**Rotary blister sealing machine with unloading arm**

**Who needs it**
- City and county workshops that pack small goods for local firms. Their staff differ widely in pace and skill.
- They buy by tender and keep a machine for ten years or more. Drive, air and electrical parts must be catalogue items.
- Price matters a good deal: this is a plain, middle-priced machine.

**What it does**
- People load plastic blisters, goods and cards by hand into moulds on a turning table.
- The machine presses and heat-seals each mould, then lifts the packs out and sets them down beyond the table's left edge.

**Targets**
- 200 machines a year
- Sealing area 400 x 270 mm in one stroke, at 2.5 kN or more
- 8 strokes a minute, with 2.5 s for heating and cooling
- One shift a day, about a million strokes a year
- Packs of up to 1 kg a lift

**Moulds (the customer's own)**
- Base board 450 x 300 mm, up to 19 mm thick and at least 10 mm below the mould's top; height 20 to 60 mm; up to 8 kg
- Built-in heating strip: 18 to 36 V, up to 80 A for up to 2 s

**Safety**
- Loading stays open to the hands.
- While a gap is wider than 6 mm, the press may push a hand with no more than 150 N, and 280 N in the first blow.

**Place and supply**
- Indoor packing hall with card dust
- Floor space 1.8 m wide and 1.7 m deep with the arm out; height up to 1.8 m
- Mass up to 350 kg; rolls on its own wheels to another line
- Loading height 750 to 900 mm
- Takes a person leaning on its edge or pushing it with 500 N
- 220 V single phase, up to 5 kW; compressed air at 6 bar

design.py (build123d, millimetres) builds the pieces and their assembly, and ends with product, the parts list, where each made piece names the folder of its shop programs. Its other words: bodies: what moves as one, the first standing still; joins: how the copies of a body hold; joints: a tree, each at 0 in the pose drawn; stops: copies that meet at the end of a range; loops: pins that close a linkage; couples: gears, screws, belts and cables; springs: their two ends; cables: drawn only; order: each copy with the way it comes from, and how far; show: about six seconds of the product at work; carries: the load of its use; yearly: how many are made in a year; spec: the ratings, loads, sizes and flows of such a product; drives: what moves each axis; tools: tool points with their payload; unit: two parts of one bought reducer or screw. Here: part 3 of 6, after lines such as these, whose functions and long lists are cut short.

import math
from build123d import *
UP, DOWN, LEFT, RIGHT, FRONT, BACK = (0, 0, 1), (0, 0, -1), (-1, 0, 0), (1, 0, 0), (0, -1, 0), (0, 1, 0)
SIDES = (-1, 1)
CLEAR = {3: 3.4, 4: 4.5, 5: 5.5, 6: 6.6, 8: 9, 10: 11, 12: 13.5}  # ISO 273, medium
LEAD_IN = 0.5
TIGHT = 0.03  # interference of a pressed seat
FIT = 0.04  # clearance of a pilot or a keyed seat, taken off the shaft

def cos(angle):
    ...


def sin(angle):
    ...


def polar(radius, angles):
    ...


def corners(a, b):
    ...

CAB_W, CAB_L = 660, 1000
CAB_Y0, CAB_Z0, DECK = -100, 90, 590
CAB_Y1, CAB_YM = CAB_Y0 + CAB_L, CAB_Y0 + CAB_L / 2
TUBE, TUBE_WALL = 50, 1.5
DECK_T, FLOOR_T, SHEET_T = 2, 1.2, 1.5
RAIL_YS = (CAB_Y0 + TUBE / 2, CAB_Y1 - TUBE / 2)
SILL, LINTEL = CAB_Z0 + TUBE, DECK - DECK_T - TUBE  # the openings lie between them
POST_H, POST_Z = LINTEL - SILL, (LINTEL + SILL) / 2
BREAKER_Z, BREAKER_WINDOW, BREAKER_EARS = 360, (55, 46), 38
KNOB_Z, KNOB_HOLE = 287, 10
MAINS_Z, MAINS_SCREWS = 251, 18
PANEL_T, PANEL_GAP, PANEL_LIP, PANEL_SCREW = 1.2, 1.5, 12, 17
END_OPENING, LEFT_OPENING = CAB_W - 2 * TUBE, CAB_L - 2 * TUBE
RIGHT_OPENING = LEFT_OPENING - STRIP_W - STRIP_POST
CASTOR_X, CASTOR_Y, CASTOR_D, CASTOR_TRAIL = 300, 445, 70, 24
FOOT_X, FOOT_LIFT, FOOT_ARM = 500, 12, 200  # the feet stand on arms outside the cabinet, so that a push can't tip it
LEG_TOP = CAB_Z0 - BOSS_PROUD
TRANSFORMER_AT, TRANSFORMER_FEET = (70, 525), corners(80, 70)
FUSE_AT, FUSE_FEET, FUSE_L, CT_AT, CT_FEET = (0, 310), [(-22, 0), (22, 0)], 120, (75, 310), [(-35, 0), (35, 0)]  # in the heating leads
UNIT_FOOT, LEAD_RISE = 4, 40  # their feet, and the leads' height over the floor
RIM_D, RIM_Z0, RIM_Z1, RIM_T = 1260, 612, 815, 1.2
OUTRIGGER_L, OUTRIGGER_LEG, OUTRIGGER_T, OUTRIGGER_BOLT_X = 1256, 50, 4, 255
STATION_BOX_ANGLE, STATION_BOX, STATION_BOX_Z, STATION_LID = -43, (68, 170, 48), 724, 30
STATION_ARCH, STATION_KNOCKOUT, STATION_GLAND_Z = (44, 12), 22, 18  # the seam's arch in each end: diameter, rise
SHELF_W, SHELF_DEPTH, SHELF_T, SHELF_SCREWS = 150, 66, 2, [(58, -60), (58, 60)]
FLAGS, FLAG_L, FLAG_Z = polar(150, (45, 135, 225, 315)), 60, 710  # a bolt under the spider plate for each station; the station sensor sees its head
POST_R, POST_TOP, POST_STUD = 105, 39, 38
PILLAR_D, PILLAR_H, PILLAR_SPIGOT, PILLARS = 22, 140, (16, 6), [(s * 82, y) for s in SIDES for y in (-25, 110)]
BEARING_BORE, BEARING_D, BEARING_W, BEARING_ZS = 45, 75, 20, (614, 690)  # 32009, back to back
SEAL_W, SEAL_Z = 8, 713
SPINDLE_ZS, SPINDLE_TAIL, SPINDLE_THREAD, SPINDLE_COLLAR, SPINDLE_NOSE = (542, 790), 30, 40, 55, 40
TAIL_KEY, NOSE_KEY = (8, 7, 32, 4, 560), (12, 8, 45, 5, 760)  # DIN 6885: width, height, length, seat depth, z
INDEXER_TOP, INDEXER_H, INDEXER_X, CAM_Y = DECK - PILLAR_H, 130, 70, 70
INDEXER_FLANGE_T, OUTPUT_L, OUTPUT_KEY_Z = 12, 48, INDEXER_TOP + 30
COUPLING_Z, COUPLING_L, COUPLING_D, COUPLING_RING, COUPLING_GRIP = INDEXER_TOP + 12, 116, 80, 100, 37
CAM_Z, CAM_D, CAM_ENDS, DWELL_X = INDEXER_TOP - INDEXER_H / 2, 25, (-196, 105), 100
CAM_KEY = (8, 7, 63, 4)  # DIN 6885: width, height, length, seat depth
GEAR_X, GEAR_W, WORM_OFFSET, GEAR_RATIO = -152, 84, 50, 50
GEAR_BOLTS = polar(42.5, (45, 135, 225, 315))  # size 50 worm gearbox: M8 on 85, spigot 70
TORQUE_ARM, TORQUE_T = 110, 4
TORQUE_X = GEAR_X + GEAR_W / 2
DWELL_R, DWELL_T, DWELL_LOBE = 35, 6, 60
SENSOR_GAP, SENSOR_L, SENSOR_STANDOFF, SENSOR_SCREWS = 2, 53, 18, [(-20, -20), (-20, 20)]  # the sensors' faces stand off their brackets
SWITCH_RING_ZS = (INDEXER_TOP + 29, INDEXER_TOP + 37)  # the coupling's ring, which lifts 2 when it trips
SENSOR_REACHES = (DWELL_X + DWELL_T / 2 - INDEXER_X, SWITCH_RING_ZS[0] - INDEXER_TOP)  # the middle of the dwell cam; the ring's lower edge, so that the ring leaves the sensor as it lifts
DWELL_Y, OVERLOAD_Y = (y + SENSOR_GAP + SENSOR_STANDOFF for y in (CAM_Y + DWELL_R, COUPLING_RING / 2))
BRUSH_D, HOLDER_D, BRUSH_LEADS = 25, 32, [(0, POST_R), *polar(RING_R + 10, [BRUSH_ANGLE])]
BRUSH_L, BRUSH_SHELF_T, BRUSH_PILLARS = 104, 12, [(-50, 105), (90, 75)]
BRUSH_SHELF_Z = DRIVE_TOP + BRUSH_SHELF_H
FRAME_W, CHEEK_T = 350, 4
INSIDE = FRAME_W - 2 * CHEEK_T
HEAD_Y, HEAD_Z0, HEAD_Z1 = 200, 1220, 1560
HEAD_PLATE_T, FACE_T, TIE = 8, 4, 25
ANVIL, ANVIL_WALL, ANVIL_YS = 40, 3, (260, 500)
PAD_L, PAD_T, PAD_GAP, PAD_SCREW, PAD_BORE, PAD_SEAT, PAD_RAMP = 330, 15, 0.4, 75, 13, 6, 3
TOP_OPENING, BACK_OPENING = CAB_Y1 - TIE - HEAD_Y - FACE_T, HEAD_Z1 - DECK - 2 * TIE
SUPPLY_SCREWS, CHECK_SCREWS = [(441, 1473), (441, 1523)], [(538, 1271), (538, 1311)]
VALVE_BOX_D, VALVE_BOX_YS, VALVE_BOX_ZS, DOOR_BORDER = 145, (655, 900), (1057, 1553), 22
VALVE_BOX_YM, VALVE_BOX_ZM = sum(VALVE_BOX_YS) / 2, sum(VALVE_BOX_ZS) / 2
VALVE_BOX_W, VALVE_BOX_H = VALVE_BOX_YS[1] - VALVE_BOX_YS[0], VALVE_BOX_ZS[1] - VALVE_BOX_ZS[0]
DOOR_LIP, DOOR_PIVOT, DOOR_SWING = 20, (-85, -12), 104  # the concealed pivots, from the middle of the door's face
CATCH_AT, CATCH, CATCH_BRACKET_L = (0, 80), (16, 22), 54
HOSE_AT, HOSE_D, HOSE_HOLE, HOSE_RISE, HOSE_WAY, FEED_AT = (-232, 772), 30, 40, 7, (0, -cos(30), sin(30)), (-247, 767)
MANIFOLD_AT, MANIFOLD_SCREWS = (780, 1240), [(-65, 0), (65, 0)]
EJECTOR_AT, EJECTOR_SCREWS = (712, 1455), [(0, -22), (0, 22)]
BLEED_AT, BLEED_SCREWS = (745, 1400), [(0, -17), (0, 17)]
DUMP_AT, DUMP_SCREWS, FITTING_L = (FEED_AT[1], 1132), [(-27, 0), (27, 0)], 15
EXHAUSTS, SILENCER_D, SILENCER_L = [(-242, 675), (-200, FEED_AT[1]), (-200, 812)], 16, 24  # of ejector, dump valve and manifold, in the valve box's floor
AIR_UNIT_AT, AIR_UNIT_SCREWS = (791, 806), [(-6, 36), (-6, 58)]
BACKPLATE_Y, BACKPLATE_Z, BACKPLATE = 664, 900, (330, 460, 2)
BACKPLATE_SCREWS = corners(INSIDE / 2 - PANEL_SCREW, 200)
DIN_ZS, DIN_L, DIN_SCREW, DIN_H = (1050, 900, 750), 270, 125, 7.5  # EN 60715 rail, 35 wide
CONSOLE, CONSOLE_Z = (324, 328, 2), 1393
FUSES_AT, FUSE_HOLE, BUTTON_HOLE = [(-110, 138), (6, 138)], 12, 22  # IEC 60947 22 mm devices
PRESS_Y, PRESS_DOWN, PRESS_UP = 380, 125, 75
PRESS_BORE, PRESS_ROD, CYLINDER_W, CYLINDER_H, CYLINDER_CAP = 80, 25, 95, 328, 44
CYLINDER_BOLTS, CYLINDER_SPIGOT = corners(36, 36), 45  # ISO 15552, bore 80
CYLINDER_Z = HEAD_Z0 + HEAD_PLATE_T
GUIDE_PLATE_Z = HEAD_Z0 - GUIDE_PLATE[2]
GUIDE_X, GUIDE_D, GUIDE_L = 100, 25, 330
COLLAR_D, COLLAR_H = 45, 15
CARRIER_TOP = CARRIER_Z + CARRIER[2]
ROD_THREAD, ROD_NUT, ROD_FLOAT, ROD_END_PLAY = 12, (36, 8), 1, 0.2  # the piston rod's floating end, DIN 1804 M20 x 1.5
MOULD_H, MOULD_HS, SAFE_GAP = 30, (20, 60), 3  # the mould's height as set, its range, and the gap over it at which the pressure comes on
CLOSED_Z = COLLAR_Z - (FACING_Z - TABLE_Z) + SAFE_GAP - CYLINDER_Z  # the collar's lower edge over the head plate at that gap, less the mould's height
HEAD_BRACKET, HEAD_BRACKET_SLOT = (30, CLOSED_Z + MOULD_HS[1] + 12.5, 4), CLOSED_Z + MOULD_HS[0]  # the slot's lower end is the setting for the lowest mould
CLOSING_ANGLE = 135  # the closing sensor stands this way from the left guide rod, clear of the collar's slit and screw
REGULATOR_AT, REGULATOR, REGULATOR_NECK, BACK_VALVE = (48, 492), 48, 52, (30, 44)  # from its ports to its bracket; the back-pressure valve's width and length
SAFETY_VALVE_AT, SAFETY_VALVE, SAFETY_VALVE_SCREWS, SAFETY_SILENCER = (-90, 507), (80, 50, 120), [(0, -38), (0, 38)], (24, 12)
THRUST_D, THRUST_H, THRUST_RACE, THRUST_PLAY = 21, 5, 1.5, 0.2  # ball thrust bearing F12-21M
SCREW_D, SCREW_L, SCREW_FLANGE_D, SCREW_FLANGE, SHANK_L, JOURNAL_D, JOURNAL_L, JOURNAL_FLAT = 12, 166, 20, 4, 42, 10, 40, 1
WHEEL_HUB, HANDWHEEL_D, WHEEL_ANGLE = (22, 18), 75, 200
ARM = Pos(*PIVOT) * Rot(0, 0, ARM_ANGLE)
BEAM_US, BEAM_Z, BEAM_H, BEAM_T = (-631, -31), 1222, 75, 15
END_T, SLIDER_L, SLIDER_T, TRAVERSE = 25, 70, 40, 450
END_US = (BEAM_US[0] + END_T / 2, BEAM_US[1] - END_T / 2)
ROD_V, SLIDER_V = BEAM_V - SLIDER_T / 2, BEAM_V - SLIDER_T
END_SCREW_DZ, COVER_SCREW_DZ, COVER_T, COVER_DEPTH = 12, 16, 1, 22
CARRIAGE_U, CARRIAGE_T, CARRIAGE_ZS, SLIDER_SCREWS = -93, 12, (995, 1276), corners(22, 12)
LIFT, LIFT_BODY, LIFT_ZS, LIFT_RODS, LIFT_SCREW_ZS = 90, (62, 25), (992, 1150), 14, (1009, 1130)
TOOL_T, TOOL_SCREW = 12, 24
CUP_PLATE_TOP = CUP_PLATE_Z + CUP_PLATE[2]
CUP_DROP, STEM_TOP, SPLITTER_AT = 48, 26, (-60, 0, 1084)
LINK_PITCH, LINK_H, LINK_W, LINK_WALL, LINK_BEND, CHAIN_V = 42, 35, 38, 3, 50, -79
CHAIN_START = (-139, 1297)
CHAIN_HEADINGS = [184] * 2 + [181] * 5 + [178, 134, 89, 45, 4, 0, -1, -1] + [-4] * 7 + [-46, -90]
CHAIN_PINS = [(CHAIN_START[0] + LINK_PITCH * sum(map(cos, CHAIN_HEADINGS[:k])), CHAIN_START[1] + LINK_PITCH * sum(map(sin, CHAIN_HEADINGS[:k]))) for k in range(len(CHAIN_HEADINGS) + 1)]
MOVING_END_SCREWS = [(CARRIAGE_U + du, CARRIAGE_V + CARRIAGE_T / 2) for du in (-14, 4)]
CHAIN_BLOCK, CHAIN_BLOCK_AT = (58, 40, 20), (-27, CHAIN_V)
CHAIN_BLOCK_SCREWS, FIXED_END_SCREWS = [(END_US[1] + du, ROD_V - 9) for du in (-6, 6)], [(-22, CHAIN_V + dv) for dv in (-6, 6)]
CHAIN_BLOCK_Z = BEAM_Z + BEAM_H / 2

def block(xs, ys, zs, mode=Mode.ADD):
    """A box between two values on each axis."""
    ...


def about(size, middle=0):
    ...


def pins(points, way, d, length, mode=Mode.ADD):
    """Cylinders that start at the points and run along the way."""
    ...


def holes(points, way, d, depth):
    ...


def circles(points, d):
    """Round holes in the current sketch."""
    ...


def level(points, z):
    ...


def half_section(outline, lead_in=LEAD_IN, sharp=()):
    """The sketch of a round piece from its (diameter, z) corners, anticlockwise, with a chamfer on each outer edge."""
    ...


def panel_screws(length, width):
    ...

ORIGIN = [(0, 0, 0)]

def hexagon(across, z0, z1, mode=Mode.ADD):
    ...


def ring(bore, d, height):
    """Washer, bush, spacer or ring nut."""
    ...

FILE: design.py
# ================================================================ bought units: running gear and table drive
def make_castor_fork():
    axle = CASTOR_D / 2 - LEG_TOP
    with BuildPart() as fork:
        revolve(half_section([(0, -14), (48, -14), (48, -8), (42, -8), (42, -4), (54, -4), (54, 0), (12, 0), (12, 16), (0, 16)], 0), Axis.Z)
        with BuildSketch(Plane.XZ):
            Polygon((-22, -9), (-20, -22), (CASTOR_TRAIL - 8, axle - 9), (CASTOR_TRAIL + 10, axle - 7), (CASTOR_TRAIL + 10, axle + 6), (22, -9), align=None)
        extrude(amount=19, both=True)
        block((CASTOR_TRAIL - 12, CASTOR_TRAIL - 7), about(41), (axle + 8, -12))  # a pressed rib in each leg
        block((-30, 50), about(32), (-70, -14), Mode.SUBTRACT)
        pins([(CASTOR_TRAIL, -22, axle)], BACK, 10, 44)
    return fork.part


def make_castor_wheel():
    with BuildPart() as wheel:
        Cylinder(CASTOR_D / 2, 30, rotation=(90, 0, 0))
        fillet(wheel.edges().filter_by(GeomType.CIRCLE), 6)
        for s in SIDES:  # dished between hub and tread
            holes([(0, s * 15, 0)], (0, -s, 0), CASTOR_D - 20, 4)
        pins([(0, -15, 0)], BACK, 22, 30)
        holes([(0, -15, 0)], BACK, 10.1, 30)
    return wheel.part


def make_levelling_foot():
    with BuildPart() as foot:
        revolve(half_section([(0, 0), (56, 0), (60, 4), (60, 14), (52, 19), (24, 22), (18, 30), (12, 30), (12, 105), (0, 105)], 0), Axis.Z)
        for z in (24, 41):
            hexagon(18, z, z + 9)
    return foot.part


def make_bearing_cup():
    with BuildPart() as cup:
        revolve(half_section([(62, 0), (BEARING_D, 0), (BEARING_D, 15.5), (70, 15.5)], 0), Axis.Z)
    return cup.part


def make_bearing_cone():
    """Inner ring with its rollers."""
    with BuildPart() as cone:
        revolve(half_section([(BEARING_BORE, 0), (55, 0), (55, 1.55), (62.7, 1.55), (69.9, 15.5), (60, 17), (60, BEARING_W), (BEARING_BORE, BEARING_W)], 0), Axis.Z)
    return cone.part


def make_lip_seal():
    with BuildPart() as seal:
        revolve(half_section([(SPINDLE_COLLAR, 1), (59, 1), (59, 6), (71, 6), (71, 0), (BEARING_D, 0), (BEARING_D, SEAL_W), (57, SEAL_W), (SPINDLE_COLLAR, 3)], 0), Axis.Z)
    return seal.part


INDEXER_TAPS = ([(8, (-INDEXER_X, CAM_Y - TORQUE_ARM, 0), RIGHT, 18)] + [(5, (INDEXER_X, DWELL_Y + y, z), LEFT, 9) for y, z in SENSOR_SCREWS]
                + [(5, (x, OVERLOAD_Y + y, INDEXER_H / 2), DOWN, 9) for y, x in SENSOR_SCREWS])


def tap_all(taps):
    """The tapped holes of a bought unit: (thread, mouth, way, depth)."""
    for m, mouth, way, depth in taps:
        holes([mouth], way, m, depth)


def make_indexer_case():
    """Roller-cam indexer, about the point where its output axis crosses the cam's level."""
    top = INDEXER_H / 2
    with BuildPart() as case:
        with BuildSketch():
            with Locations((0, 28)):
                RectangleRounded(2 * INDEXER_X, 206, 8)
        extrude(amount=top, both=True)
        block(about(190), (-40, 125), (top - INDEXER_FLANGE_T, top))
        holes(level(PILLARS, top), DOWN, CLEAR[8], INDEXER_FLANGE_T)
        holes(level(PILLARS, top), DOWN, PILLAR_SPIGOT[0], PILLAR_SPIGOT[1] + LEAD_IN)
        block(about(100), (-52, 112), about(100), Mode.SUBTRACT)
        holes([(0, 0, -top)], UP, 50.1, INDEXER_H)
        holes([(-INDEXER_X, CAM_Y, 0)], RIGHT, 32.1, 2 * INDEXER_X)
        tap_all(INDEXER_TAPS)
    return case.part


def make_indexer_turret():
    """The output shaft with its eight cam followers."""
    top, shaft = INDEXER_H / 2, SPINDLE_TAIL - FIT
    width, _, length, depth, _ = TAIL_KEY
    with BuildPart() as turret:
        revolve(half_section([(0, -top), (50, -top), (50, -49.9), (60, -49.9), (60, 49.9), (50, 49.9), (50, top + 4), (shaft, top + 4), (shaft, top + OUTPUT_L), (0, top + OUTPUT_L)]), Axis.Z)
        for k in range(8):
            way = (cos(22.5 + 45 * k), sin(22.5 + 45 * k), 0)
            pins([Vector(way) * 26], way, 16, 18)
        with BuildSketch(Plane.YZ.offset(SPINDLE_TAIL / 2 - depth)):
            with Locations((0, OUTPUT_KEY_Z - CAM_Z)):
                SlotOverall(length, width - TIGHT, rotation=90)
        extrude(amount=depth, mode=Mode.SUBTRACT)
    return turret.part


def make_safety_coupling():
    d, top, grip = COUPLING_D, COUPLING_L, COUPLING_GRIP
    low, high = (z - COUPLING_Z for z in SWITCH_RING_ZS)
    width, height, _, depth, _ = TAIL_KEY
    bellows = [(d - 12 * (k % 2), 44 + 4 * k) for k in range(11)]
    with BuildPart() as coupling:
        revolve(half_section([(SPINDLE_TAIL, 0), (d, 0), (d, low), (COUPLING_RING, low), (COUPLING_RING, high), (d + 8, high), (d + 8, 44), *bellows, (d, top),
                              (SPINDLE_TAIL, top), (SPINDLE_TAIL, top - grip), (d - 16, top - grip), (d - 16, grip), (SPINDLE_TAIL, grip)], sharp=bellows), Axis.Z)
        block((0, SPINDLE_TAIL / 2 + height - depth + 0.3), about(width), (0, top), Mode.SUBTRACT)
        for z in (8, top - 8):  # each hub's slit and its M8 screw
            block(about(2), (-d, 0), about(16, z), Mode.SUBTRACT)
            holes([(10, -27, z)], RIGHT, 14, 30)
            pins([(-20, -27, z)], RIGHT, 8, 30)
            pins([(10, -27, z)], RIGHT, 13, 8)
    return coupling.part


CAM_TAPS = [(8, (CAM_ENDS[0], 0, 0), RIGHT, 20), (8, (CAM_ENDS[1], 0, 0), LEFT, 20)]


def make_indexer_cam():
    shoulder = TORQUE_X + TORQUE_T
    with BuildPart() as cam:
        with BuildSketch():
            Rectangle(60, 36, align=(Align.CENTER, Align.MIN))
            circles([(0, CAM_Y)], 91)
        revolve(axis=Axis.X)
        pins([(-49.9, 0, 0)], RIGHT, 40, 99.8)
        pins([(shoulder, 0, 0)], RIGHT, 32, DWELL_X - shoulder)
        pins([(CAM_ENDS[0], 0, 0)], RIGHT, CAM_D - FIT, CAM_ENDS[1] - CAM_ENDS[0])
        with BuildSketch(Plane.XY.offset(CAM_D / 2)):
            with Locations((GEAR_X, 0)):
                SlotOverall(CAM_KEY[2], CAM_KEY[0] - TIGHT)
        extrude(amount=-CAM_KEY[3], mode=Mode.SUBTRACT)
        block((DWELL_X, CAM_ENDS[1]), about(CAM_KEY[0]), (CAM_D / 2 - CAM_KEY[3], CAM_D), Mode.SUBTRACT)
        tap_all(CAM_TAPS)
    return cam.part


GEAR_TAPS = [(8, (GEAR_W / 2, y, z), LEFT, 14) for y, z in GEAR_BOLTS]
MOTOR_YS = (80, 360)


def make_gearbox_case():
    """Size 50 worm gearbox, about its output axis; the worm lies underneath, with an IEC 71 B14 flange."""
    with BuildPart() as case:
        with BuildSketch(Plane.YZ):
            with Locations((0, -12)):
                RectangleRounded(120, 144, 12)
        extrude(amount=GEAR_W / 2, both=True)
        pins([(GEAR_W / 2, 0, 0)], RIGHT, 70, 2.5)
        pins([(0, 60, -WORM_OFFSET)], BACK, 62, 12)
        pins([(0, MOTOR_YS[0], -WORM_OFFSET)], FRONT, 105, 9)
        holes([(-24, 0, 0)], RIGHT, 84, 48)
        holes([(-50, 0, 0)], RIGHT, 40.1, 100)
        holes([(0, -40, -WORM_OFFSET)], BACK, 30, 80)
        holes([(0, -54, -WORM_OFFSET)], BACK, 14.1, 140)
        tap_all(GEAR_TAPS)
    return case.part


def make_worm_wheel():
    half = GEAR_W / 2 + TORQUE_T
    with BuildPart() as wheel:
        pins([(-half, 0, 0)], RIGHT, 40, 2 * half)
        pins([(-23.9, 0, 0)], RIGHT, 50, 47.8)
        pins([(-11, 0, 0)], RIGHT, 75, 22)
        holes([(-half, 0, 0)], RIGHT, CAM_D, 2 * half)
        block(about(2 * half), about(CAM_KEY[0]), (0, CAM_D / 2 + 3.3), Mode.SUBTRACT)
    return wheel.part


def make_motor_stator():
    """IEC 71 frame along y, with ribs and terminal box; brake and fan lie under the cowl."""
    y0, y1 = MOTOR_YS
    with BuildPart() as stator:
        pins([(0, y0, 0)], BACK, 105, 14)
        with BuildSketch(Plane.XZ.offset(-y0 - 14)):
            Circle(58)
            with PolarLocations(62, 20):
                Rectangle(14, 3)
        extrude(amount=-146)
        pins([(0, y1 - 120, 0)], BACK, 138, 120)
        block(about(76), (y0 + 30, y0 + 110), (50, 100))
        holes([(0, y0 + 25, 0)], BACK, 66, 120)
        holes([(0, y1 - 60, 0)], BACK, 130, 57)
        holes([(0, y0, 0)], BACK, 14.1, y1 - y0)
        holes([(x, y1, z) for x, z in polar(30, range(0, 360, 30)) + polar(50, range(0, 360, 20))], FRONT, 10, 3)
    return stator.part


def make_motor_rotor():
    """Rotor, flywheel fan and worm on one shaft."""
    y0, y1 = MOTOR_YS
    with BuildPart() as rotor:
        pins([(0, -52, 0)], BACK, 14, y1 + 40)
        pins([(0, -25, 0)], BACK, 24, 50)
        pins([(0, y0 + 25.1, 0)], BACK, 24, 119.8)
        pins([(0, y0 + 45, 0)], BACK, 65, 80)
        pins([(0, y1 - 55, 0)], BACK, 116, 12)
        with BuildSketch(Plane.XZ.offset(45 - y1)):
            with PolarLocations(0, 3, angular_range=180):
                Rectangle(116, 3)
        extrude(amount=-28)
    return rotor.part


def make_proximity_switch():
    with BuildPart() as switch:
        pins(ORIGIN, UP, 12, 45)
        pins([(0, 0, 45)], UP, 9, SENSOR_L - 45)
    return switch.part


def make_brush_holder():
    """An M32 cartridge with its spring inside; z = 0 is the brush's face."""
    with BuildPart() as holder:
        pins([(0, 0, -8)], DOWN, HOLDER_D, BRUSH_L - 8)
        holes([(0, 0, -8)], DOWN, BRUSH_D, 24)
    return holder.part

def make_brush():
    with BuildPart() as brush:
        revolve(half_section([(0, -32), (BRUSH_D, -32), (BRUSH_D, 0), (0, 0)], lead_in=1), Axis.Z)
    return brush.part


def make_terminal_post():
    with BuildPart() as post:
        revolve(half_section([(0, -POST_STUD), (8, -POST_STUD), (8, 0), (14, 0), (14, 7), (22, 9), (22, 15), (12, 17), (12, 20), (20, 21), (18, POST_TOP - 1), (15, POST_TOP), (0, POST_TOP)], 0), Axis.Z)
        holes(level(polar(10.5, range(0, 360, 45)), 24), UP, 4, POST_TOP)
    return post.part


# ================================================================ bought units: air
REED_T, REED_L, REED_RAIL, PRESS_REED_ZS, LIFT_REED_ZS = 5, 15, CYLINDER_W / 2 + 1.5, (84, 264), (42, 132)
PRESS_TAPS = [(10, (x, y, 0), UP, 18) for x, y in CYLINDER_BOLTS] + [(3, (0, -REED_RAIL, z), BACK, 6) for z in PRESS_REED_ZS]
PRESS_PORT_ZS, PISTON_H = (CYLINDER_CAP / 2, CYLINDER_H - CYLINDER_CAP / 2), 40
RAM_END = CARRIER_TOP + ROD_END_PLAY + ROD_THREAD - CYLINDER_Z


def make_press_cylinder():
    with BuildPart() as cylinder:
        for z in (0, CYLINDER_H - CYLINDER_CAP):
            with BuildSketch(Plane.XY.offset(z)):
                RectangleRounded(CYLINDER_W, CYLINDER_W, 10)
            extrude(amount=CYLINDER_CAP)
        pins(ORIGIN, UP, PRESS_BORE + 6, CYLINDER_H)
        pins(level(CYLINDER_BOLTS, 0), UP, 10, CYLINDER_H)
        pins(ORIGIN, DOWN, CYLINDER_SPIGOT, 16)
        block(about(10), (-REED_RAIL, 0), (CYLINDER_CAP, CYLINDER_H - CYLINDER_CAP))
        pins([(0, CYLINDER_W / 2, z) for z in PRESS_PORT_ZS], BACK, 19, 20)  # G3/8 throttle fittings
        holes([(0, 0, CYLINDER_CAP)], UP, PRESS_BORE, CYLINDER_H - 2 * CYLINDER_CAP)
        holes([(0, 0, -16)], UP, PRESS_ROD + 0.1, CYLINDER_CAP + 16)
        tap_all(PRESS_TAPS)
    return cylinder.part


def make_press_piston():
    low = CYLINDER_CAP + PRESS_DOWN
    with BuildPart() as piston:
        revolve(half_section([(0, RAM_END - ROD_THREAD), (20, RAM_END - ROD_THREAD), (20, RAM_END), (PRESS_ROD, RAM_END), (PRESS_ROD, low), (PRESS_BORE - 0.1, low), (PRESS_BORE - 0.1, low + PISTON_H), (0, low + PISTON_H)], 0), Axis.Z)
    return piston.part


def make_reed_switch():
    with BuildPart() as switch:
        block(about(7), about(REED_L), (0, REED_T))
        holes(ORIGIN, UP, CLEAR[3], REED_T)
    return switch.part


SLIDE_TAPS = ([(6, (u, SLIDER_T / 2, s * END_SCREW_DZ), FRONT, 13) for u in END_US for s in SIDES] + [(4, (u, -SLIDER_T / 2, s * COVER_SCREW_DZ), BACK, 10) for u in END_US for s in SIDES]
              + [(4, (u, v - ROD_V, BEAM_H / 2), DOWN, 12) for u, v in CHAIN_BLOCK_SCREWS])
SLIDE_BARS = [(12, -26), (22, 0), (12, 26)]  # guide rods and barrel: diameter, z
SLIDE_PORTS = [(6, -12), (-8, -28)]


def make_traverse_cylinder():
    """Magnetically coupled slide: two end plates, two guide rods, the barrel, and a shock absorber at each end."""
    u0, u1 = BEAM_US
    with BuildPart() as slide:
        for u in END_US:
            block(about(END_T, u), about(SLIDER_T), about(BEAM_H))
        for d, z in SLIDE_BARS:
            pins([(u0, 0, z)], RIGHT, d, u1 - u0)
        pins([(u0 - 26, -12, 14)], RIGHT, 10, CARRIAGE_U - SLIDER_L / 2 - TRAVERSE - u0 + 26)
        pins([(CARRIAGE_U + SLIDER_L / 2, -12, 14)], RIGHT, 10, 52)
        pins([(u0, -12, 14)], LEFT, 15, 6)
        pins([(u1, -12, 14)], RIGHT, 15, 6)
        pins([(u0, v, z) for v, z in SLIDE_PORTS], LEFT, 14, 28)
        holes([(u0 + END_T, 0, 0)], RIGHT, 20, u1 - u0 - 2 * END_T)
        tap_all(SLIDE_TAPS)
    return slide.part


SLIDER_TAPS = [(5, (x, -SLIDER_T / 2, z), BACK, 10) for x, z in SLIDER_SCREWS]


def make_traverse_slider():
    with BuildPart() as slider:
        block(about(SLIDER_L), (-SLIDER_T / 2, SLIDER_T / 2 - 2), about(BEAM_H - 2))
        for d, z in SLIDE_BARS:
            holes([(-SLIDER_L / 2, 0, z)], RIGHT, d + 0.1, SLIDER_L)
        tap_all(SLIDER_TAPS)
    return slider.part


LIFT_PORT_ZS, LIFT_SINK = (1020, 1138), 4.5
LIFT_CHAMBER = (40, 40 + LIFT + 16)
LIFT_TAPS = [(3, (-LIFT_BODY[0] / 2, 0, z), RIGHT, 6) for z in LIFT_REED_ZS]


def make_lift_cylinder():
    """Twin-rod cylinder; z = 0 is its rod end."""
    width, depth = LIFT_BODY
    height = LIFT_ZS[1] - LIFT_ZS[0]
    with BuildPart() as body:
        block(about(width), about(depth), (0, height))
        block(about(1.5), (-depth / 2, 1 - depth / 2), (0, height), Mode.SUBTRACT)
        plugs = [(s * (width / 2 - 5), -depth / 2, height / 2) for s in SIDES]  # they close the cross drillings
        holes(plugs, BACK, 6, 1)
        pins(plugs, BACK, 4.5, 1)
        for z in LIFT_PORT_ZS:  # throttle elbows
            pins([(-width / 2, 0, z - LIFT_ZS[0])], LEFT, 12, 20)
        rods = [(s * LIFT_RODS, 0) for s in SIDES]
        holes(level(rods, 0), UP, 10.1, LIFT_CHAMBER[0])
        holes(level(rods, LIFT_CHAMBER[0]), UP, 20, LIFT_CHAMBER[1] - LIFT_CHAMBER[0])
        screws = [(0, -depth / 2, z - LIFT_ZS[0]) for z in LIFT_SCREW_ZS]
        holes(screws, BACK, CLEAR[4], depth)
        holes(screws, BACK, 7.5, LIFT_SINK)
        tap_all(LIFT_TAPS)
    return body.part


TOOL_TAPS = [(5, (s * TOOL_SCREW, 0, CUP_PLATE_TOP - LIFT_ZS[0]), UP, TOOL_T) for s in SIDES]


def make_lift_rods():
    low, rods = CUP_PLATE_TOP - LIFT_ZS[0], [(s * LIFT_RODS, 0) for s in SIDES]
    with BuildPart() as ram:
        block(about(LIFT_BODY[0] - 2), about(LIFT_BODY[1] - 2), (low, low + TOOL_T))
        pins(level(rods, low), UP, 10, LIFT_CHAMBER[1] - low)
        pins(level(rods, LIFT_CHAMBER[1]), DOWN, 19.9, LIFT_CHAMBER[1] - LIFT_CHAMBER[0] - LIFT)
        tap_all(TOOL_TAPS)
    return ram.part


def make_cup_stem():
    with BuildPart() as stem:
        hexagon(12, -12, 0)
        pins(ORIGIN, UP, 8, 15)
        pins([(0, 0, -28)], UP, 6, 28 + STEM_TOP)
        holes([(0, 0, -28)], UP, 2.5, 28 + STEM_TOP)
    return stem.part


def make_suction_cup():
    low = -CUP_DROP
    with BuildPart() as cup:
        revolve(half_section([(23, low), (26, low), (26, low + 1.5), (11, low + 8), (16, low + 13), (16, low + 26), (12, -12), (6, -12), (6, low + 7)], 0), Axis.Z)
    return cup.part


SPLITTER_PORTS = [(x, z) for x in (-14, 0, 14) for z in (-7, 7)]


def make_vacuum_splitter():
    """Push-in manifold, one inlet at the back and six outlets; it rides on its tubes."""
    with BuildPart() as splitter:
        pins([(x, -14, z) for x, z in SPLITTER_PORTS], BACK, 12, 16)
        block(about(40), (0, 12), about(26))
        pins([(0, 12, 0)], BACK, 14, 14)
    return splitter.part


AIR_X, REGULATOR_Y, OILER_Y, AIR_OUT_Y = -35, 26, -26, -91
AIR_TAPS = [(10, (AIR_X - 21, REGULATOR_Y, 0), RIGHT, 9), (12, (AIR_X, REGULATOR_Y, 20), DOWN, 11)]


def make_air_unit():
    """Filter-regulator and lubricator on their wall bracket, which lies on x = 0."""
    with BuildPart() as unit:
        for y in (REGULATOR_Y, OILER_Y):
            block(about(42, AIR_X), about(44, y), about(40))
            pins([(AIR_X, y, -20)], DOWN, 38, 85)
        pins([(AIR_X, REGULATOR_Y, -105)], DOWN, 10, 14)
        pins([(AIR_X, OILER_Y, 20)], UP, 16, 24)
        pins([(AIR_X, AIR_OUT_Y - 9, 0)], BACK, 18, 170)
        pins([(AIR_X, AIR_OUT_Y, 0)], UP, 17, 24)
        block((AIR_X, 0), about(8), about(30))
        block((-3, 0), about(36), (-15, 68))
        holes([(0, y, z) for y, z in AIR_UNIT_SCREWS], LEFT, CLEAR[5], 3)
        tap_all(AIR_TAPS)
    return unit.part


def make_regulator_knob():
    with BuildPart() as knob:
        revolve(half_section([(0, 12), (12, 12), (12, 20), (44, 20), (44, 32), (30, 42), (30, 52), (35, 52), (33, 89), (0, 89)], 0), Axis.Z)
        holes(level(polar(18.5, range(0, 360, 30)), 56), UP, 5, 35)
    return knob.part


def make_air_gauge():
    with BuildPart() as gauge:
        revolve(half_section([(0, -7), (10, -7), (10, 0), (12, 0), (12, 12), (38, 12), (38, 36), (33, 36), (33, 34), (0, 34)], 0), Axis.Z)
    return gauge.part


VALVE_YS, MANIFOLD_PLUG = (-39, -13, 13, 39), 55  # press, traverse, lift, vacuum


def make_valve_manifold():
    """On a base that lies on x = 0: three 5/3 valves with a coil at each end, and the vacuum's 3/2; outlets face -x."""
    with BuildPart() as manifold:
        block((-24, 0), about(144), about(60))
        for y in VALVE_YS:
            block((-59, -24), about(22, y), (-38, 38))
            for s in (1,) if y == VALVE_YS[-1] else SIDES:
                block((-55, -28), about(20, y), (s * 38, s * 78))
                pins([(-59, y, s * 11)], LEFT, 15, 14)
        pins([(-12, y - MANIFOLD_AT[0], -30) for _, y in EXHAUSTS[1:]], DOWN, 18, FITTING_L)  # inlet, common exhaust
        block((-21, -3), about(30, MANIFOLD_PLUG), (30, 48))  # multi-pin plug
        holes([(0, y, z) for y, z in MANIFOLD_SCREWS], LEFT, CLEAR[4], 24)
    return manifold.part


def make_dump_valve():
    """Its foot lies on x = 0; inlet and exhaust below, outlet and coil above."""
    with BuildPart() as valve:
        block((-93, 0), about(40), about(40))
        block((-UNIT_FOOT, 0), about(68), about(24))
        block((-93, -63), about(30), (20, 55))
        pins([(x + FRAME_W / 2, 0, -20) for x, _ in (FEED_AT, EXHAUSTS[1])], DOWN, 18, FITTING_L)
        pins([(-12, 0, 20)], UP, 18, FITTING_L)
        holes([(0, y, z) for y, z in DUMP_SCREWS], LEFT, CLEAR[4], UNIT_FOOT)
    return valve.part


def make_silencer():
    """Its sintered disc lies under the sheet, at z = 0; the tube is pushed into its upper end."""
    with BuildPart() as silencer:
        hexagon(22, -4, 0)
        pins(ORIGIN, UP, SILENCER_D, SILENCER_L)
    return silencer.part


def make_ejector():
    with BuildPart() as ejector:
        block((-20, 0), about(24), about(60))
        pins([(-10, 0, -44)], UP, 13, 88)
        pins([(-10, 12, 0)], BACK, 13, 14)
        holes([(0, y, z) for y, z in EJECTOR_SCREWS], LEFT, CLEAR[4], 20)
    return ejector.part


CHECK_L, CHECK_PORT_X, CHECK_PORT_ZS, CHECK_BLEED_Y = 70, 15, (-14, 14), -10
BLEED, BLEED_PORT_YS, BLEED_FITTING = (20, 30, 50), (-6, 6), 12
CHECK_TAPS = [(4, (0, 0, s * (CHECK_SCREWS[1][1] - CHECK_SCREWS[0][1]) / 2), LEFT, 9) for s in SIDES]


def make_check_valve():
    """Two check valves in one body, rod side below and cap side above; pressure on either inlet opens the other. The cylinder's side is -y."""
    with BuildPart() as valve:
        block((-2 * CHECK_PORT_X, 0), about(40), about(64))
        pins([(-CHECK_PORT_X, -CHECK_L / 2, z) for z in CHECK_PORT_ZS], BACK, 17, CHECK_L)
        pins([(-2 * CHECK_PORT_X, CHECK_BLEED_Y, z) for z in CHECK_PORT_ZS], LEFT, 9, BLEED_FITTING)
        tap_all(CHECK_TAPS)
    return valve.part


G38, G38_PITCH, G38_L = 16.7, 1.34, 9  # ISO 228 G3/8
REGULATOR_BUSH, REGULATOR_INLET, BACK_VALVE_OUTLET = 14, (REGULATOR / 2 + 10, 0, 15), (-REGULATOR_AT[0] + REGULATOR / 2, -BACK_VALVE[0] / 2 - 5, 0)
SAFETY_INLET, SAFETY_OUTLET, SAFETY_PLUG = (SAFETY_VALVE[0] / 2 + FITTING_L, 0, 100), (20, 0, SAFETY_VALVE[2] + FITTING_L), (-20, SAFETY_VALVE[1] / 2 + FITTING_L, 100)


def make_press_regulator():
    """About its ports: an elbow in the inlet, the outlet toward -x. It hangs by the bush on its bonnet, in which the setting screw is sealed."""
    half = REGULATOR / 2
    with BuildPart() as regulator:
        Box(REGULATOR, REGULATOR, REGULATOR)
        pins(ORIGIN, BACK, 32, REGULATOR_NECK)
        pins([(0, REGULATOR_NECK, 0)], BACK, 12, REGULATOR_BUSH)
        pins([(0, REGULATOR_NECK, 0)], BACK, 6, REGULATOR_BUSH + 8)
        block((half, REGULATOR_INLET[0] + 9), about(18), about(18))
        pins([REGULATOR_INLET], DOWN, 15, REGULATOR_INLET[2])
        holes([(-half, 0, 0)], RIGHT, G38, G38_L + 2)
    return regulator.part


def make_back_pressure_valve():
    """Screwed into the regulator's outlet, at x = 0. Air flows freely to the cylinder, and comes back only against the spring of its poppet."""
    width, length = BACK_VALVE
    with BuildPart() as valve:
        block((-length, 0), about(width), about(width))
        pins(ORIGIN, RIGHT, G38, G38_L)
        pins([BACK_VALVE_OUTLET], BACK, 15, width / 2)
    return valve.part


def make_press_safety_valve():
    """Two valves in one body, on its foot, with the silencer below. Unless both coils are on, the inlet is shut and the outlet is open to the air."""
    width, depth, height = SAFETY_VALVE
    with BuildPart() as valve:
        block(about(width), about(depth), (0, height))
        block(about(width), about(2 * SAFETY_VALVE_SCREWS[1][1] + 16), (0, UNIT_FOOT))
        pins(ORIGIN, DOWN, *SAFETY_SILENCER)
        chamfer(valve.edges().group_by(Axis.Z)[0], 1)
        for mouth, way in ((SAFETY_INLET, LEFT), (SAFETY_OUTLET, DOWN), (SAFETY_PLUG, FRONT)):
            pins([mouth], way, 18, FITTING_L)
        holes(level(SAFETY_VALVE_SCREWS, 0), UP, CLEAR[5], UNIT_FOOT)
    return valve.part


def make_bleed_valve():
    """Its back lies on x = 0; while its button is held, both lines vent through small orifices."""
    with BuildPart() as valve:
        block((-BLEED[0], 0), about(BLEED[1]), about(BLEED[2]))
        pins([(-BLEED[0], 0, 0)], LEFT, 14, 10)
        pins([(-BLEED[0] / 2, y, -BLEED[2] / 2) for y in BLEED_PORT_YS], DOWN, 9, BLEED_FITTING)
        holes([(0, y, z) for y, z in BLEED_SCREWS], LEFT, CLEAR[4], BLEED[0])
    return valve.part


def make_hose_fitting():
    knee = (0, 0, HOSE_RISE)
    with BuildPart() as fitting:
        pins([knee], HOSE_WAY, HOSE_D + 6, 24)
        with Locations(knee):
            Sphere(HOSE_D / 2 + 3.5)
        split(bisect_by=Plane.XY)
        revolve(half_section([(0, -10), (HOSE_HOLE, -10), (HOSE_HOLE, 0), (50, 0), (50, 4), (0, 4)], 0), Axis.Z)
        with Locations(knee):
            Sphere(HOSE_D / 2 + 1.5, mode=Mode.SUBTRACT)
        holes([knee], HOSE_WAY, HOSE_D + 1, 40)
        holes([knee], DOWN, HOSE_D + 2, 20)
    return fitting.part


# ================================================================ bought units: arm
def make_handwheel():
    with BuildPart() as wheel:
        revolve(half_section([(JOURNAL_D, 0), (24, 0), (28, 12), (44, 15), (HANDWHEEL_D - 3, 14), (HANDWHEEL_D, 17), (HANDWHEEL_D, 22), (HANDWHEEL_D - 3, 25), (60, 25), (56, 21), (26, 21), (24, 25), (JOURNAL_D, 25)], 0), Axis.Z)
        with Locations((-30, 0, 24)):
            Cone(5, 7.5, 34, align=(Align.CENTER, Align.CENTER, Align.MIN))
        holes([(0, 0, 6)], RIGHT, 5, 15)
    return wheel.part


def make_wheel_hub():
    with BuildPart() as hub:
        add(ring(JOURNAL_D, *WHEEL_HUB))
        holes([(0, 0, WHEEL_HUB[1] / 2)], RIGHT, 5, WHEEL_HUB[0] / 2)
    return hub.part


def make_thrust_seat():
    """The thrust bearing's lower ring with its balls."""
    return ring(SCREW_D + 0.2, THRUST_D, THRUST_H - THRUST_RACE)


def make_thrust_race():
    return ring(SCREW_D, THRUST_D - 0.2, THRUST_RACE)


LINK_R, LINK_EYE, LINK_PIN, LINK_PIN_BORE, LINK_PLAY = LINK_H / 2, 28, 14, 6, 0.2
OUTER_Y = LINK_W / 2  # the outer cheeks' outside; the inner cheeks lie one wall further in
INNER_Y = OUTER_Y - LINK_WALL - LINK_PLAY


def chain_cheeks(outline, eye, clear, y):
    """A pair of side plates, their outsides at +-y: an outline and an eye, kept clear of the neighbour's eye."""
    with BuildSketch(Plane.XZ) as side:
        Polygon(*outline, align=None)
        with Locations((eye, 0)):
            Circle(LINK_EYE / 2)
        if clear is not None:
            circles([(clear, 0)], LINK_EYE + 1)
    for s in SIDES:
        extrude(Pos(0, s * y, 0) * side.sketch, LINK_WALL, dir=(0, -s, 0))


def make_chain_link():
    """Its eye is at the origin and its pins at one pitch along x. On the outside of the bend (+z) square shoulders meet when the chain is straight, so that it carries itself."""
    back = LINK_R * math.tan(math.radians(LINK_BEND / 2))
    web = [(0, 0), (back, -LINK_R), (LINK_PITCH - back, -LINK_R), (LINK_PITCH, 0), (LINK_PITCH, LINK_R), (0, LINK_R)]
    with BuildPart() as link:
        chain_cheeks(web, 0, LINK_PITCH, OUTER_Y)
        chain_cheeks(web, LINK_PITCH, 0, INNER_Y)
        for s in SIDES:
            block(about(12, LINK_PITCH / 2), about(LINK_W), (s * (LINK_R - 2.5), s * LINK_R))
            pins([(LINK_PITCH, s * INNER_Y, 0)], (0, s, 0), LINK_PIN, LINK_WALL - 1)
        holes([(0, -OUTER_Y, 0)], BACK, LINK_PIN + LINK_PLAY, LINK_W)
        holes([(LINK_PITCH, -OUTER_Y, 0)], BACK, LINK_PIN_BORE, LINK_W)
        with BuildSketch(Plane.XZ) as dish:  # each eye is dished between four ribs
            Circle(LINK_EYE / 2 - 2)
            Circle(LINK_PIN / 2 + 1.5, mode=Mode.SUBTRACT)
            for angle in (45, 135):
                Rectangle(LINK_EYE, 2, rotation=angle, mode=Mode.SUBTRACT)
        for s in SIDES:
            extrude(Pos(0, s * OUTER_Y, 0) * dish.sketch, 1, dir=(0, -s, 0), mode=Mode.SUBTRACT)
    return link.part


def make_moving_end():
    """The chain's bracket on the carriage, about the first pin."""
    foot = CARRIAGE_ZS[1] - CHAIN_START[1]
    shoulder = -foot * math.tan(math.radians(CHAIN_HEADINGS[0]))  # square to the first link, which it holds out
    with BuildPart() as end:
        chain_cheeks([(0, 0), (shoulder, foot), (58, foot), (58, foot + 8), (0, LINK_EYE / 2)], 0, None, INNER_Y)
        block((20, 58), about(2 * INNER_Y), (foot, foot + 3))
        for s in SIDES:
            pins([(0, s * INNER_Y, 0)], (0, s, 0), LINK_PIN, LINK_WALL - 1)
        holes([(u - CHAIN_START[0], v - CHAIN_V, foot) for u, v in MOVING_END_SCREWS], UP, CLEAR[4], 3)
    return end.part


def make_fixed_end():
    """The chain's bracket on the beam, about the last pin."""
    (u, z) = CHAIN_PINS[-1]
    foot = CHAIN_BLOCK_Z + CHAIN_BLOCK[2] - z
    with BuildPart() as end:
        chain_cheeks([(-47, foot), (LINK_R, foot), (LINK_R, 0), (-LINK_EYE / 2, 0), (-47, foot + 8)], 0, None, OUTER_Y)
        block((-47, -20), about(LINK_W), (foot, foot + 3))
        holes([(0, -OUTER_Y, 0)], BACK, LINK_PIN + LINK_PLAY, LINK_W)
        holes([(a - u, v - CHAIN_V, foot) for a, v in FIXED_END_SCREWS], UP, CLEAR[4], 3)
    return end.part


# ================================================================ bought units: electrics
def make_transformer():
    with BuildPart() as transformer:
        block(about(190), about(170), (0, 3))
        block(about(180), about(80), (3, 153))
        with BuildSketch(Plane.XY.offset(33)):
            RectangleRounded(118, 140, 25)
        extrude(amount=90)
        block(about(150), about(24), (153, 173))
        holes(level(TRANSFORMER_FEET, 0), UP, CLEAR[8], 3)
    return transformer.part


def make_heating_fuse():
    """An NH00 base under its cover; a lead enters each end."""
    with BuildPart() as fuse:
        block(about(56), about(30), (0, UNIT_FOOT))
        block(about(32), about(FUSE_L), (0, 55))
        block(about(32), about(60), (55, 80))
        holes(level(FUSE_FEET, 0), UP, CLEAR[5], UNIT_FOOT)
    return fuse.part


def make_current_transformer():
    with BuildPart() as transformer:
        block(about(82), about(30), (0, UNIT_FOOT))
        block(about(58), about(30), (0, 2 * LEAD_RISE))
        holes([(0, -15, LEAD_RISE)], BACK, 22, 30)
        holes(level(CT_FEET, 0), UP, CLEAR[5], UNIT_FOOT)
    return transformer.part


BREAKER_TAPS = [(4, (0, s * BREAKER_EARS, 0), LEFT, 10) for s in SIDES]


def make_breaker():
    """Two poles in a flush frame; x = 0 is the back of the strip."""
    with BuildPart() as breaker:
        block((-50, 0), about(54), about(82))
        block((-10, 0), about(92), about(16))
        block((0, 10), about(BREAKER_WINDOW[0] - 1), about(BREAKER_WINDOW[1] - 1))
        block((10, 12), about(5, -15), about(7, 4))  # trip indicator
        tap_all(BREAKER_TAPS)
    return breaker.part


def make_breaker_lever():
    with BuildPart() as lever:
        for y in (-1, 17):
            block((10, 20), about(12, y), (-16, -4))
        block((17, 24), (-9, 25), (-21, -14))
    return lever.part


MAINS_TAPS = [(4, (0, s * MAINS_SCREWS, 0), LEFT, 10) for s in SIDES]


def make_mains_terminal():
    with BuildPart() as terminal:
        block((-14, 0), about(56), about(26))
        for y in (-21, -7, 7, 21):
            block((-26, -14), about(2, y), about(26))
        tap_all(MAINS_TAPS)
    return terminal.part


def panel_head(outline, barrel, length=16):
    """The part of a panel device that is seen, on z = 0, with its threaded barrel."""
    with BuildPart() as head:
        revolve(half_section([(0, -length), (barrel, -length), (barrel, 0), *outline], 0), Axis.Z)
    return head.part


def make_green_button():
    return panel_head([(29, 0), (29, 10), (24, 10), (23, 13), (0, 14)], BUTTON_HOLE)


MUSHROOM = [(29, 0), (29, 8), (22, 8), (22, 14), (40, 14), (40, 19), (30, 23)]


def make_box_stop_button():
    return panel_head([*MUSHROOM, (0, 24)], BUTTON_HOLE)


def make_stop_button():
    """A cap lies sunk in the middle of its mushroom."""
    return panel_head([*MUSHROOM, (17, 24), (17, 21), (11, 21), (11, 23), (0, 23)], BUTTON_HOLE)


def make_fuse_holder():
    return panel_head([(18, 0), (18, 4), (14, 4), (13, 12), (0, 12)], FUSE_HOLE, 36)


def dial(plate, knob, barrel):
    """A square scale plate with its pointer knob and threaded barrel."""
    with BuildPart() as head:
        with BuildSketch():
            RectangleRounded(plate, plate, 3)
        extrude(amount=3)
        pins([(0, 0, 3)], UP, knob, 10)
        block(about(knob / 4), about(1.2 * knob), (3, 22))
        pins(ORIGIN, DOWN, barrel, 12)
        with Locations((0, 0, 3)), PolarLocations(0.42 * plate, 8):
            Box(0.08 * plate, 1, 0.8, mode=Mode.SUBTRACT)
    return head.part


def make_selector_dial():
    return dial(66, 32, BUTTON_HOLE)


def make_speed_dial():
    return dial(32, 20, KNOB_HOLE)


def switch_body(width, depth, barrel):
    """What screws onto a device's barrel behind the panel: lock ring and contacts."""
    with BuildPart() as body:
        pins(ORIGIN, DOWN, barrel + 7, 10)
        block(about(width), about(width), (-depth, -10))
        holes(ORIGIN, DOWN, barrel, 15)
    return body.part


def instrument(face, cutout, depth, window, windows, keys=()):
    """A panel instrument: bezel on z = 0, case through the cut-out, sunk windows and small keys."""
    with BuildPart() as case:
        with BuildSketch():
            RectangleRounded(*face, 3)
        extrude(amount=6)
        block(about(cutout[0] - 1), about(cutout[1] - 1), (-depth, 0))
        for x, y in windows:
            block(about(window[0], x), about(window[1], y), (4, 6), Mode.SUBTRACT)
        for key in level(keys, 6):
            pins([key], UP, 4, 1)
    return case.part


SCREEN_GLASS, SCREEN_WINDOWS = (154, 91), [(0, -2)]
METER_GLASS, METER_WINDOWS, METER_KEYS = (42, 14), [(-1, -8.5), (-1, 8.5)], [(26, -8.5), (26, 8.5)]


def glass(size):
    with BuildPart() as pane:
        block(about(size[0]), about(size[1]), (4, 5))
    return pane.part


def panel_clip(cutout):
    """The spring frame that holds an instrument from behind."""
    with BuildPart() as clip:
        block(about(cutout[0] + 5), about(cutout[1] + 5), (-10, 0))
        block(about(cutout[0] - 1), about(cutout[1] - 1), (-10, 0), Mode.SUBTRACT)
    return clip.part


SUPPLY_TAPS = [(4, (0, 0, s * (SUPPLY_SCREWS[1][1] - SUPPLY_SCREWS[0][1]) / 2), LEFT, 9) for s in SIDES]


def make_power_supply():
    with BuildPart() as supply:
        block((-30, 0), about(129), about(97))
        block((-30, -16), (50, 65), about(70), Mode.SUBTRACT)
        tap_all(SUPPLY_TAPS)
    return supply.part


def make_din_rail():
    with BuildPart() as rail:
        with BuildSketch(Plane.YZ):
            Polygon((-13.5, 0), (13.5, 0), (13.5, DIN_H - 1), (17.5, DIN_H - 1), (17.5, DIN_H), (12.5, DIN_H), (12.5, 1), (-12.5, 1), (-12.5, DIN_H), (-17.5, DIN_H), (-17.5, DIN_H - 1), (-13.5, DIN_H - 1), align=None)
        extrude(amount=DIN_L / 2, both=True)
        holes([(s * DIN_SCREW, 0, 0) for s in SIDES], UP, CLEAR[4], 1)
    return rail.part


def rail_device(width, height, depth):
    """A case that clips on the rail, with a terminal step above and below; z = 0 is the backplate."""
    with BuildPart() as case:
        block(about(width), about(height), (4, 0.7 * depth))
        block(about(width), about(0.6 * height), (4, depth))
        block(about(width), about(35), (DIN_H - 1, DIN_H), Mode.SUBTRACT)
        block(about(width), about(33.8), (4, DIN_H), Mode.SUBTRACT)
    return case.part


# What sits on the rails: width, height, depth, rail, places along it (x)
RAIL_DEVICES = {"PLC": (150, 90, 75, 0, [-45]), "Safety relay": (23, 100, 110, 0, [60]), "Time relay": (23, 80, 80, 0, [95]), "Closing relay": (23, 100, 110, 0, [120]), "Contactor": (45, 78, 86, 1, [-95, -40]),
                "Drive breaker": (18, 82, 70, 1, [10]), "Interposing relay": (16, 76, 66, 1, [30, 52, 74, 96]), "Inverter": (72, 142, 125, 2, [-80]), "Terminal row": (130, 48, 46, 2, [50])}
STATION_TAPS = [(4, (x, y, -STATION_BOX[2]), UP, 9) for x, y in SHELF_SCREWS]
STATION_X, STATION_BUTTONS = 2 + STATION_BOX[0] / 2, (-42, 0, 42)


def station_shell(height):
    with BuildSketch() as outline:
        with Locations((STATION_X, 0)):
            RectangleRounded(*STATION_BOX[:2], 6)
    extrude(outline.sketch, height)


def station_arch(length, mode):
    """The base's end walls rise into the lid in an arch; z = 0 is the seam."""
    d, rise = STATION_ARCH
    with BuildSketch(Plane.XZ) as arch:
        with Locations((STATION_X, rise - d / 2)):
            Circle(d / 2)
        split(bisect_by=Plane.XZ, keep=Keep.BOTTOM)
    extrude(arch.sketch, length / 2, both=True, mode=mode)


def make_station_base():
    """z = 0 is the seam."""
    half, floor = STATION_BOX[1] / 2, -STATION_BOX[2]
    with BuildPart() as base:
        station_shell(floor)
        station_arch(STATION_BOX[1], Mode.ADD)
        block(about(STATION_BOX[0] - 6, STATION_X), about(STATION_BOX[1] - 6), (floor + 10, STATION_LID), Mode.SUBTRACT)
        pins([(STATION_X, half, floor + STATION_GLAND_Z)], BACK, 24, 22)  # M20 gland
        holes([(STATION_X, -half, floor + STATION_GLAND_Z)], BACK, STATION_KNOCKOUT, 1)
        pins([(STATION_X, -half, floor + STATION_GLAND_Z)], BACK, STATION_KNOCKOUT - 3, 1)
        tap_all(STATION_TAPS)
    return base.part


def make_station_lid():
    with BuildPart() as lid:
        station_shell(STATION_LID)
        fillet(lid.edges().group_by(Axis.Z)[-1], 3)
        block(about(STATION_BOX[0] - 6, STATION_X), about(STATION_BOX[1] - 6), (0, STATION_LID - 3), Mode.SUBTRACT)
        station_arch(STATION_BOX[1], Mode.SUBTRACT)
        holes([(STATION_X, y, 0) for y in STATION_BUTTONS], UP, BUTTON_HOLE, STATION_LID)
    return lid.part


# ================================================================ places
def at(point, way=UP, x=None):
    """A place whose z points along the way."""
    return Plane(point, x_dir=x, z_dir=way).location


def spots(frame, points, z, way=UP):
    """Places at the points of a frame, all on one level."""
    return [frame * at((x, y, z), way) for x, y in points]


def arm(u, v, z):
    """A point of the arm's frame, in the machine's."""
    return tuple((ARM * Pos(u, v, z)).position)


FLOOR = Pos(0, 0, 0)
ALONG_Y = Rot(0, 0, 90)
BASE_Z, TOP_Z = CAB_Z0 + TUBE / 2, LINTEL + TUBE / 2
CASTORS = [(x, CAB_YM + y) for x, y in corners(CASTOR_X, CASTOR_Y)]
FEET = [(s * FOOT_X, y) for s in SIDES for y in RAIL_YS]
VALVE_BOX = at((-FRAME_W / 2 - VALVE_BOX_D, VALVE_BOX_YM, VALVE_BOX_ZM), LEFT, UP)
DOOR_PIVOTS = [VALVE_BOX * at((s * (VALVE_BOX_H / 2 - SHEET_T), *DOOR_PIVOT), (s, 0, 0)) for s in SIDES]
DOOR_CATCH = VALVE_BOX * Pos(*CATCH_AT, -PANEL_T - CATCH[1])
OPENINGS = {  # the middle of the outer face, length, width
    "front": (at((0, CAB_Y0, POST_Z), FRONT, RIGHT), END_OPENING, POST_H),
    "rear": (at((0, CAB_Y1, POST_Z), BACK, LEFT), END_OPENING, POST_H),
    "left": (at((-CAB_W / 2, CAB_YM, POST_Z), LEFT, FRONT), LEFT_OPENING, POST_H),
    "right": (at((CAB_W / 2, CAB_Y1 - TUBE - RIGHT_OPENING / 2, POST_Z), RIGHT, BACK), RIGHT_OPENING, POST_H),
    "top": (at((0, CAB_Y1 - TIE - TOP_OPENING / 2, HEAD_Z1), UP, BACK), TOP_OPENING, INSIDE),
    "back": (at((0, CAB_Y1, (DECK + HEAD_Z1) / 2), BACK, UP), BACK_OPENING, INSIDE),
}
PANEL_SCREWS = [(frame * Pos(x, y), x) for frame, length, width in OPENINGS.values() for x, y in panel_screws(length, width)]
RACK = at((0, BACKPLATE_Y, BACKPLATE_Z), BACK, LEFT)
TABS = [place * Rot(0, 0, 180 * (x > 0)) * Pos(-PANEL_SCREW, 0, z) for place, x, z in [(p, x, -PANEL_T) for p, x in PANEL_SCREWS] + [(RACK * Pos(x, y), x, 0) for x, y in BACKPLATE_SCREWS]]
LEFT_CHEEK, RIGHT_CHEEK = -FRAME_W / 2, FRAME_W / 2
PANEL = at((0, HEAD_Y, CONSOLE_Z), FRONT, RIGHT)
STATION = Rot(0, 0, STATION_BOX_ANGLE) * Pos(RIM_D / 2, 0, STATION_BOX_Z)
PRESS = Pos(0, PRESS_Y, 0)
PAD_SCREWS = [(s * PAD_SCREW, y) for s in SIDES for y in ANVIL_YS]
GUIDES = [(s * GUIDE_X, 0) for s in SIDES]

HEAD_BRACKETS = [PRESS * Pos(*GUIDES[0], CYLINDER_Z) * Rot(0, 0, CLOSING_ANGLE) * at((COLLAR_D / 2 + SENSOR_GAP + SENSOR_STANDOFF, 0, 0), RIGHT, BACK),
                 at((REGULATOR_AT[0], REGULATOR_AT[1] + REGULATOR_NECK, CYLINDER_Z), BACK, LEFT)]  # closing sensor, regulator
CLOSING_SEAT, REGULATOR_SEAT = HEAD_BRACKETS[0] * Pos(0, CLOSED_Z + MOULD_H), HEAD_BRACKETS[1] * Pos(0, HEAD_BRACKET_SLOT)
CLOSING_SENSOR = CLOSING_SEAT * Pos(0, 0, -SENSOR_STANDOFF)
ROD_VALVES = Pos(*REGULATOR_AT, CYLINDER_Z + HEAD_BRACKET_SLOT)
SAFETY_SEAT = Pos(*SAFETY_VALVE_AT, CYLINDER_Z)
GEARBOX = at((TORQUE_X, CAM_Y, CAM_Z), RIGHT, BACK)
CAM_WASHERS = [GEARBOX * at((0, 0, -GEAR_W - TORQUE_T), DOWN), at((DWELL_X + DWELL_T, CAM_Y, CAM_Z), RIGHT)]
SENSOR_BRACKETS = [Pos(INDEXER_X, DWELL_Y, CAM_Z), at((0, OVERLOAD_Y, INDEXER_TOP), LEFT, UP)]  # dwell, overload
SENSOR_SEATS = [place * at((reach, 0, 0), BACK) for place, reach in zip(SENSOR_BRACKETS, SENSOR_REACHES)] + [at((*FLAGS[0], BRUSH_SHELF_Z + BRUSH_SHELF_T), DOWN)]  # dwell, overload, station
SENSORS = [place * Pos(0, 0, -SENSOR_STANDOFF) for place in SENSOR_SEATS[:2]] + [at((*FLAGS[0], FLAG_Z - SENSOR_GAP), DOWN)]
OUTRIGGER_SEATS, OUTRIGGER_BACKS = ([at((s * OUTRIGGER_BOLT_X, y, TOP_Z), way) for s in SIDES] for y, way in ((CAB_Y0 - OUTRIGGER_T, FRONT), (CAB_Y0 + TUBE, BACK)))
CYLINDER_SEATS = spots(PRESS, CYLINDER_BOLTS, GUIDE_PLATE_Z, DOWN)
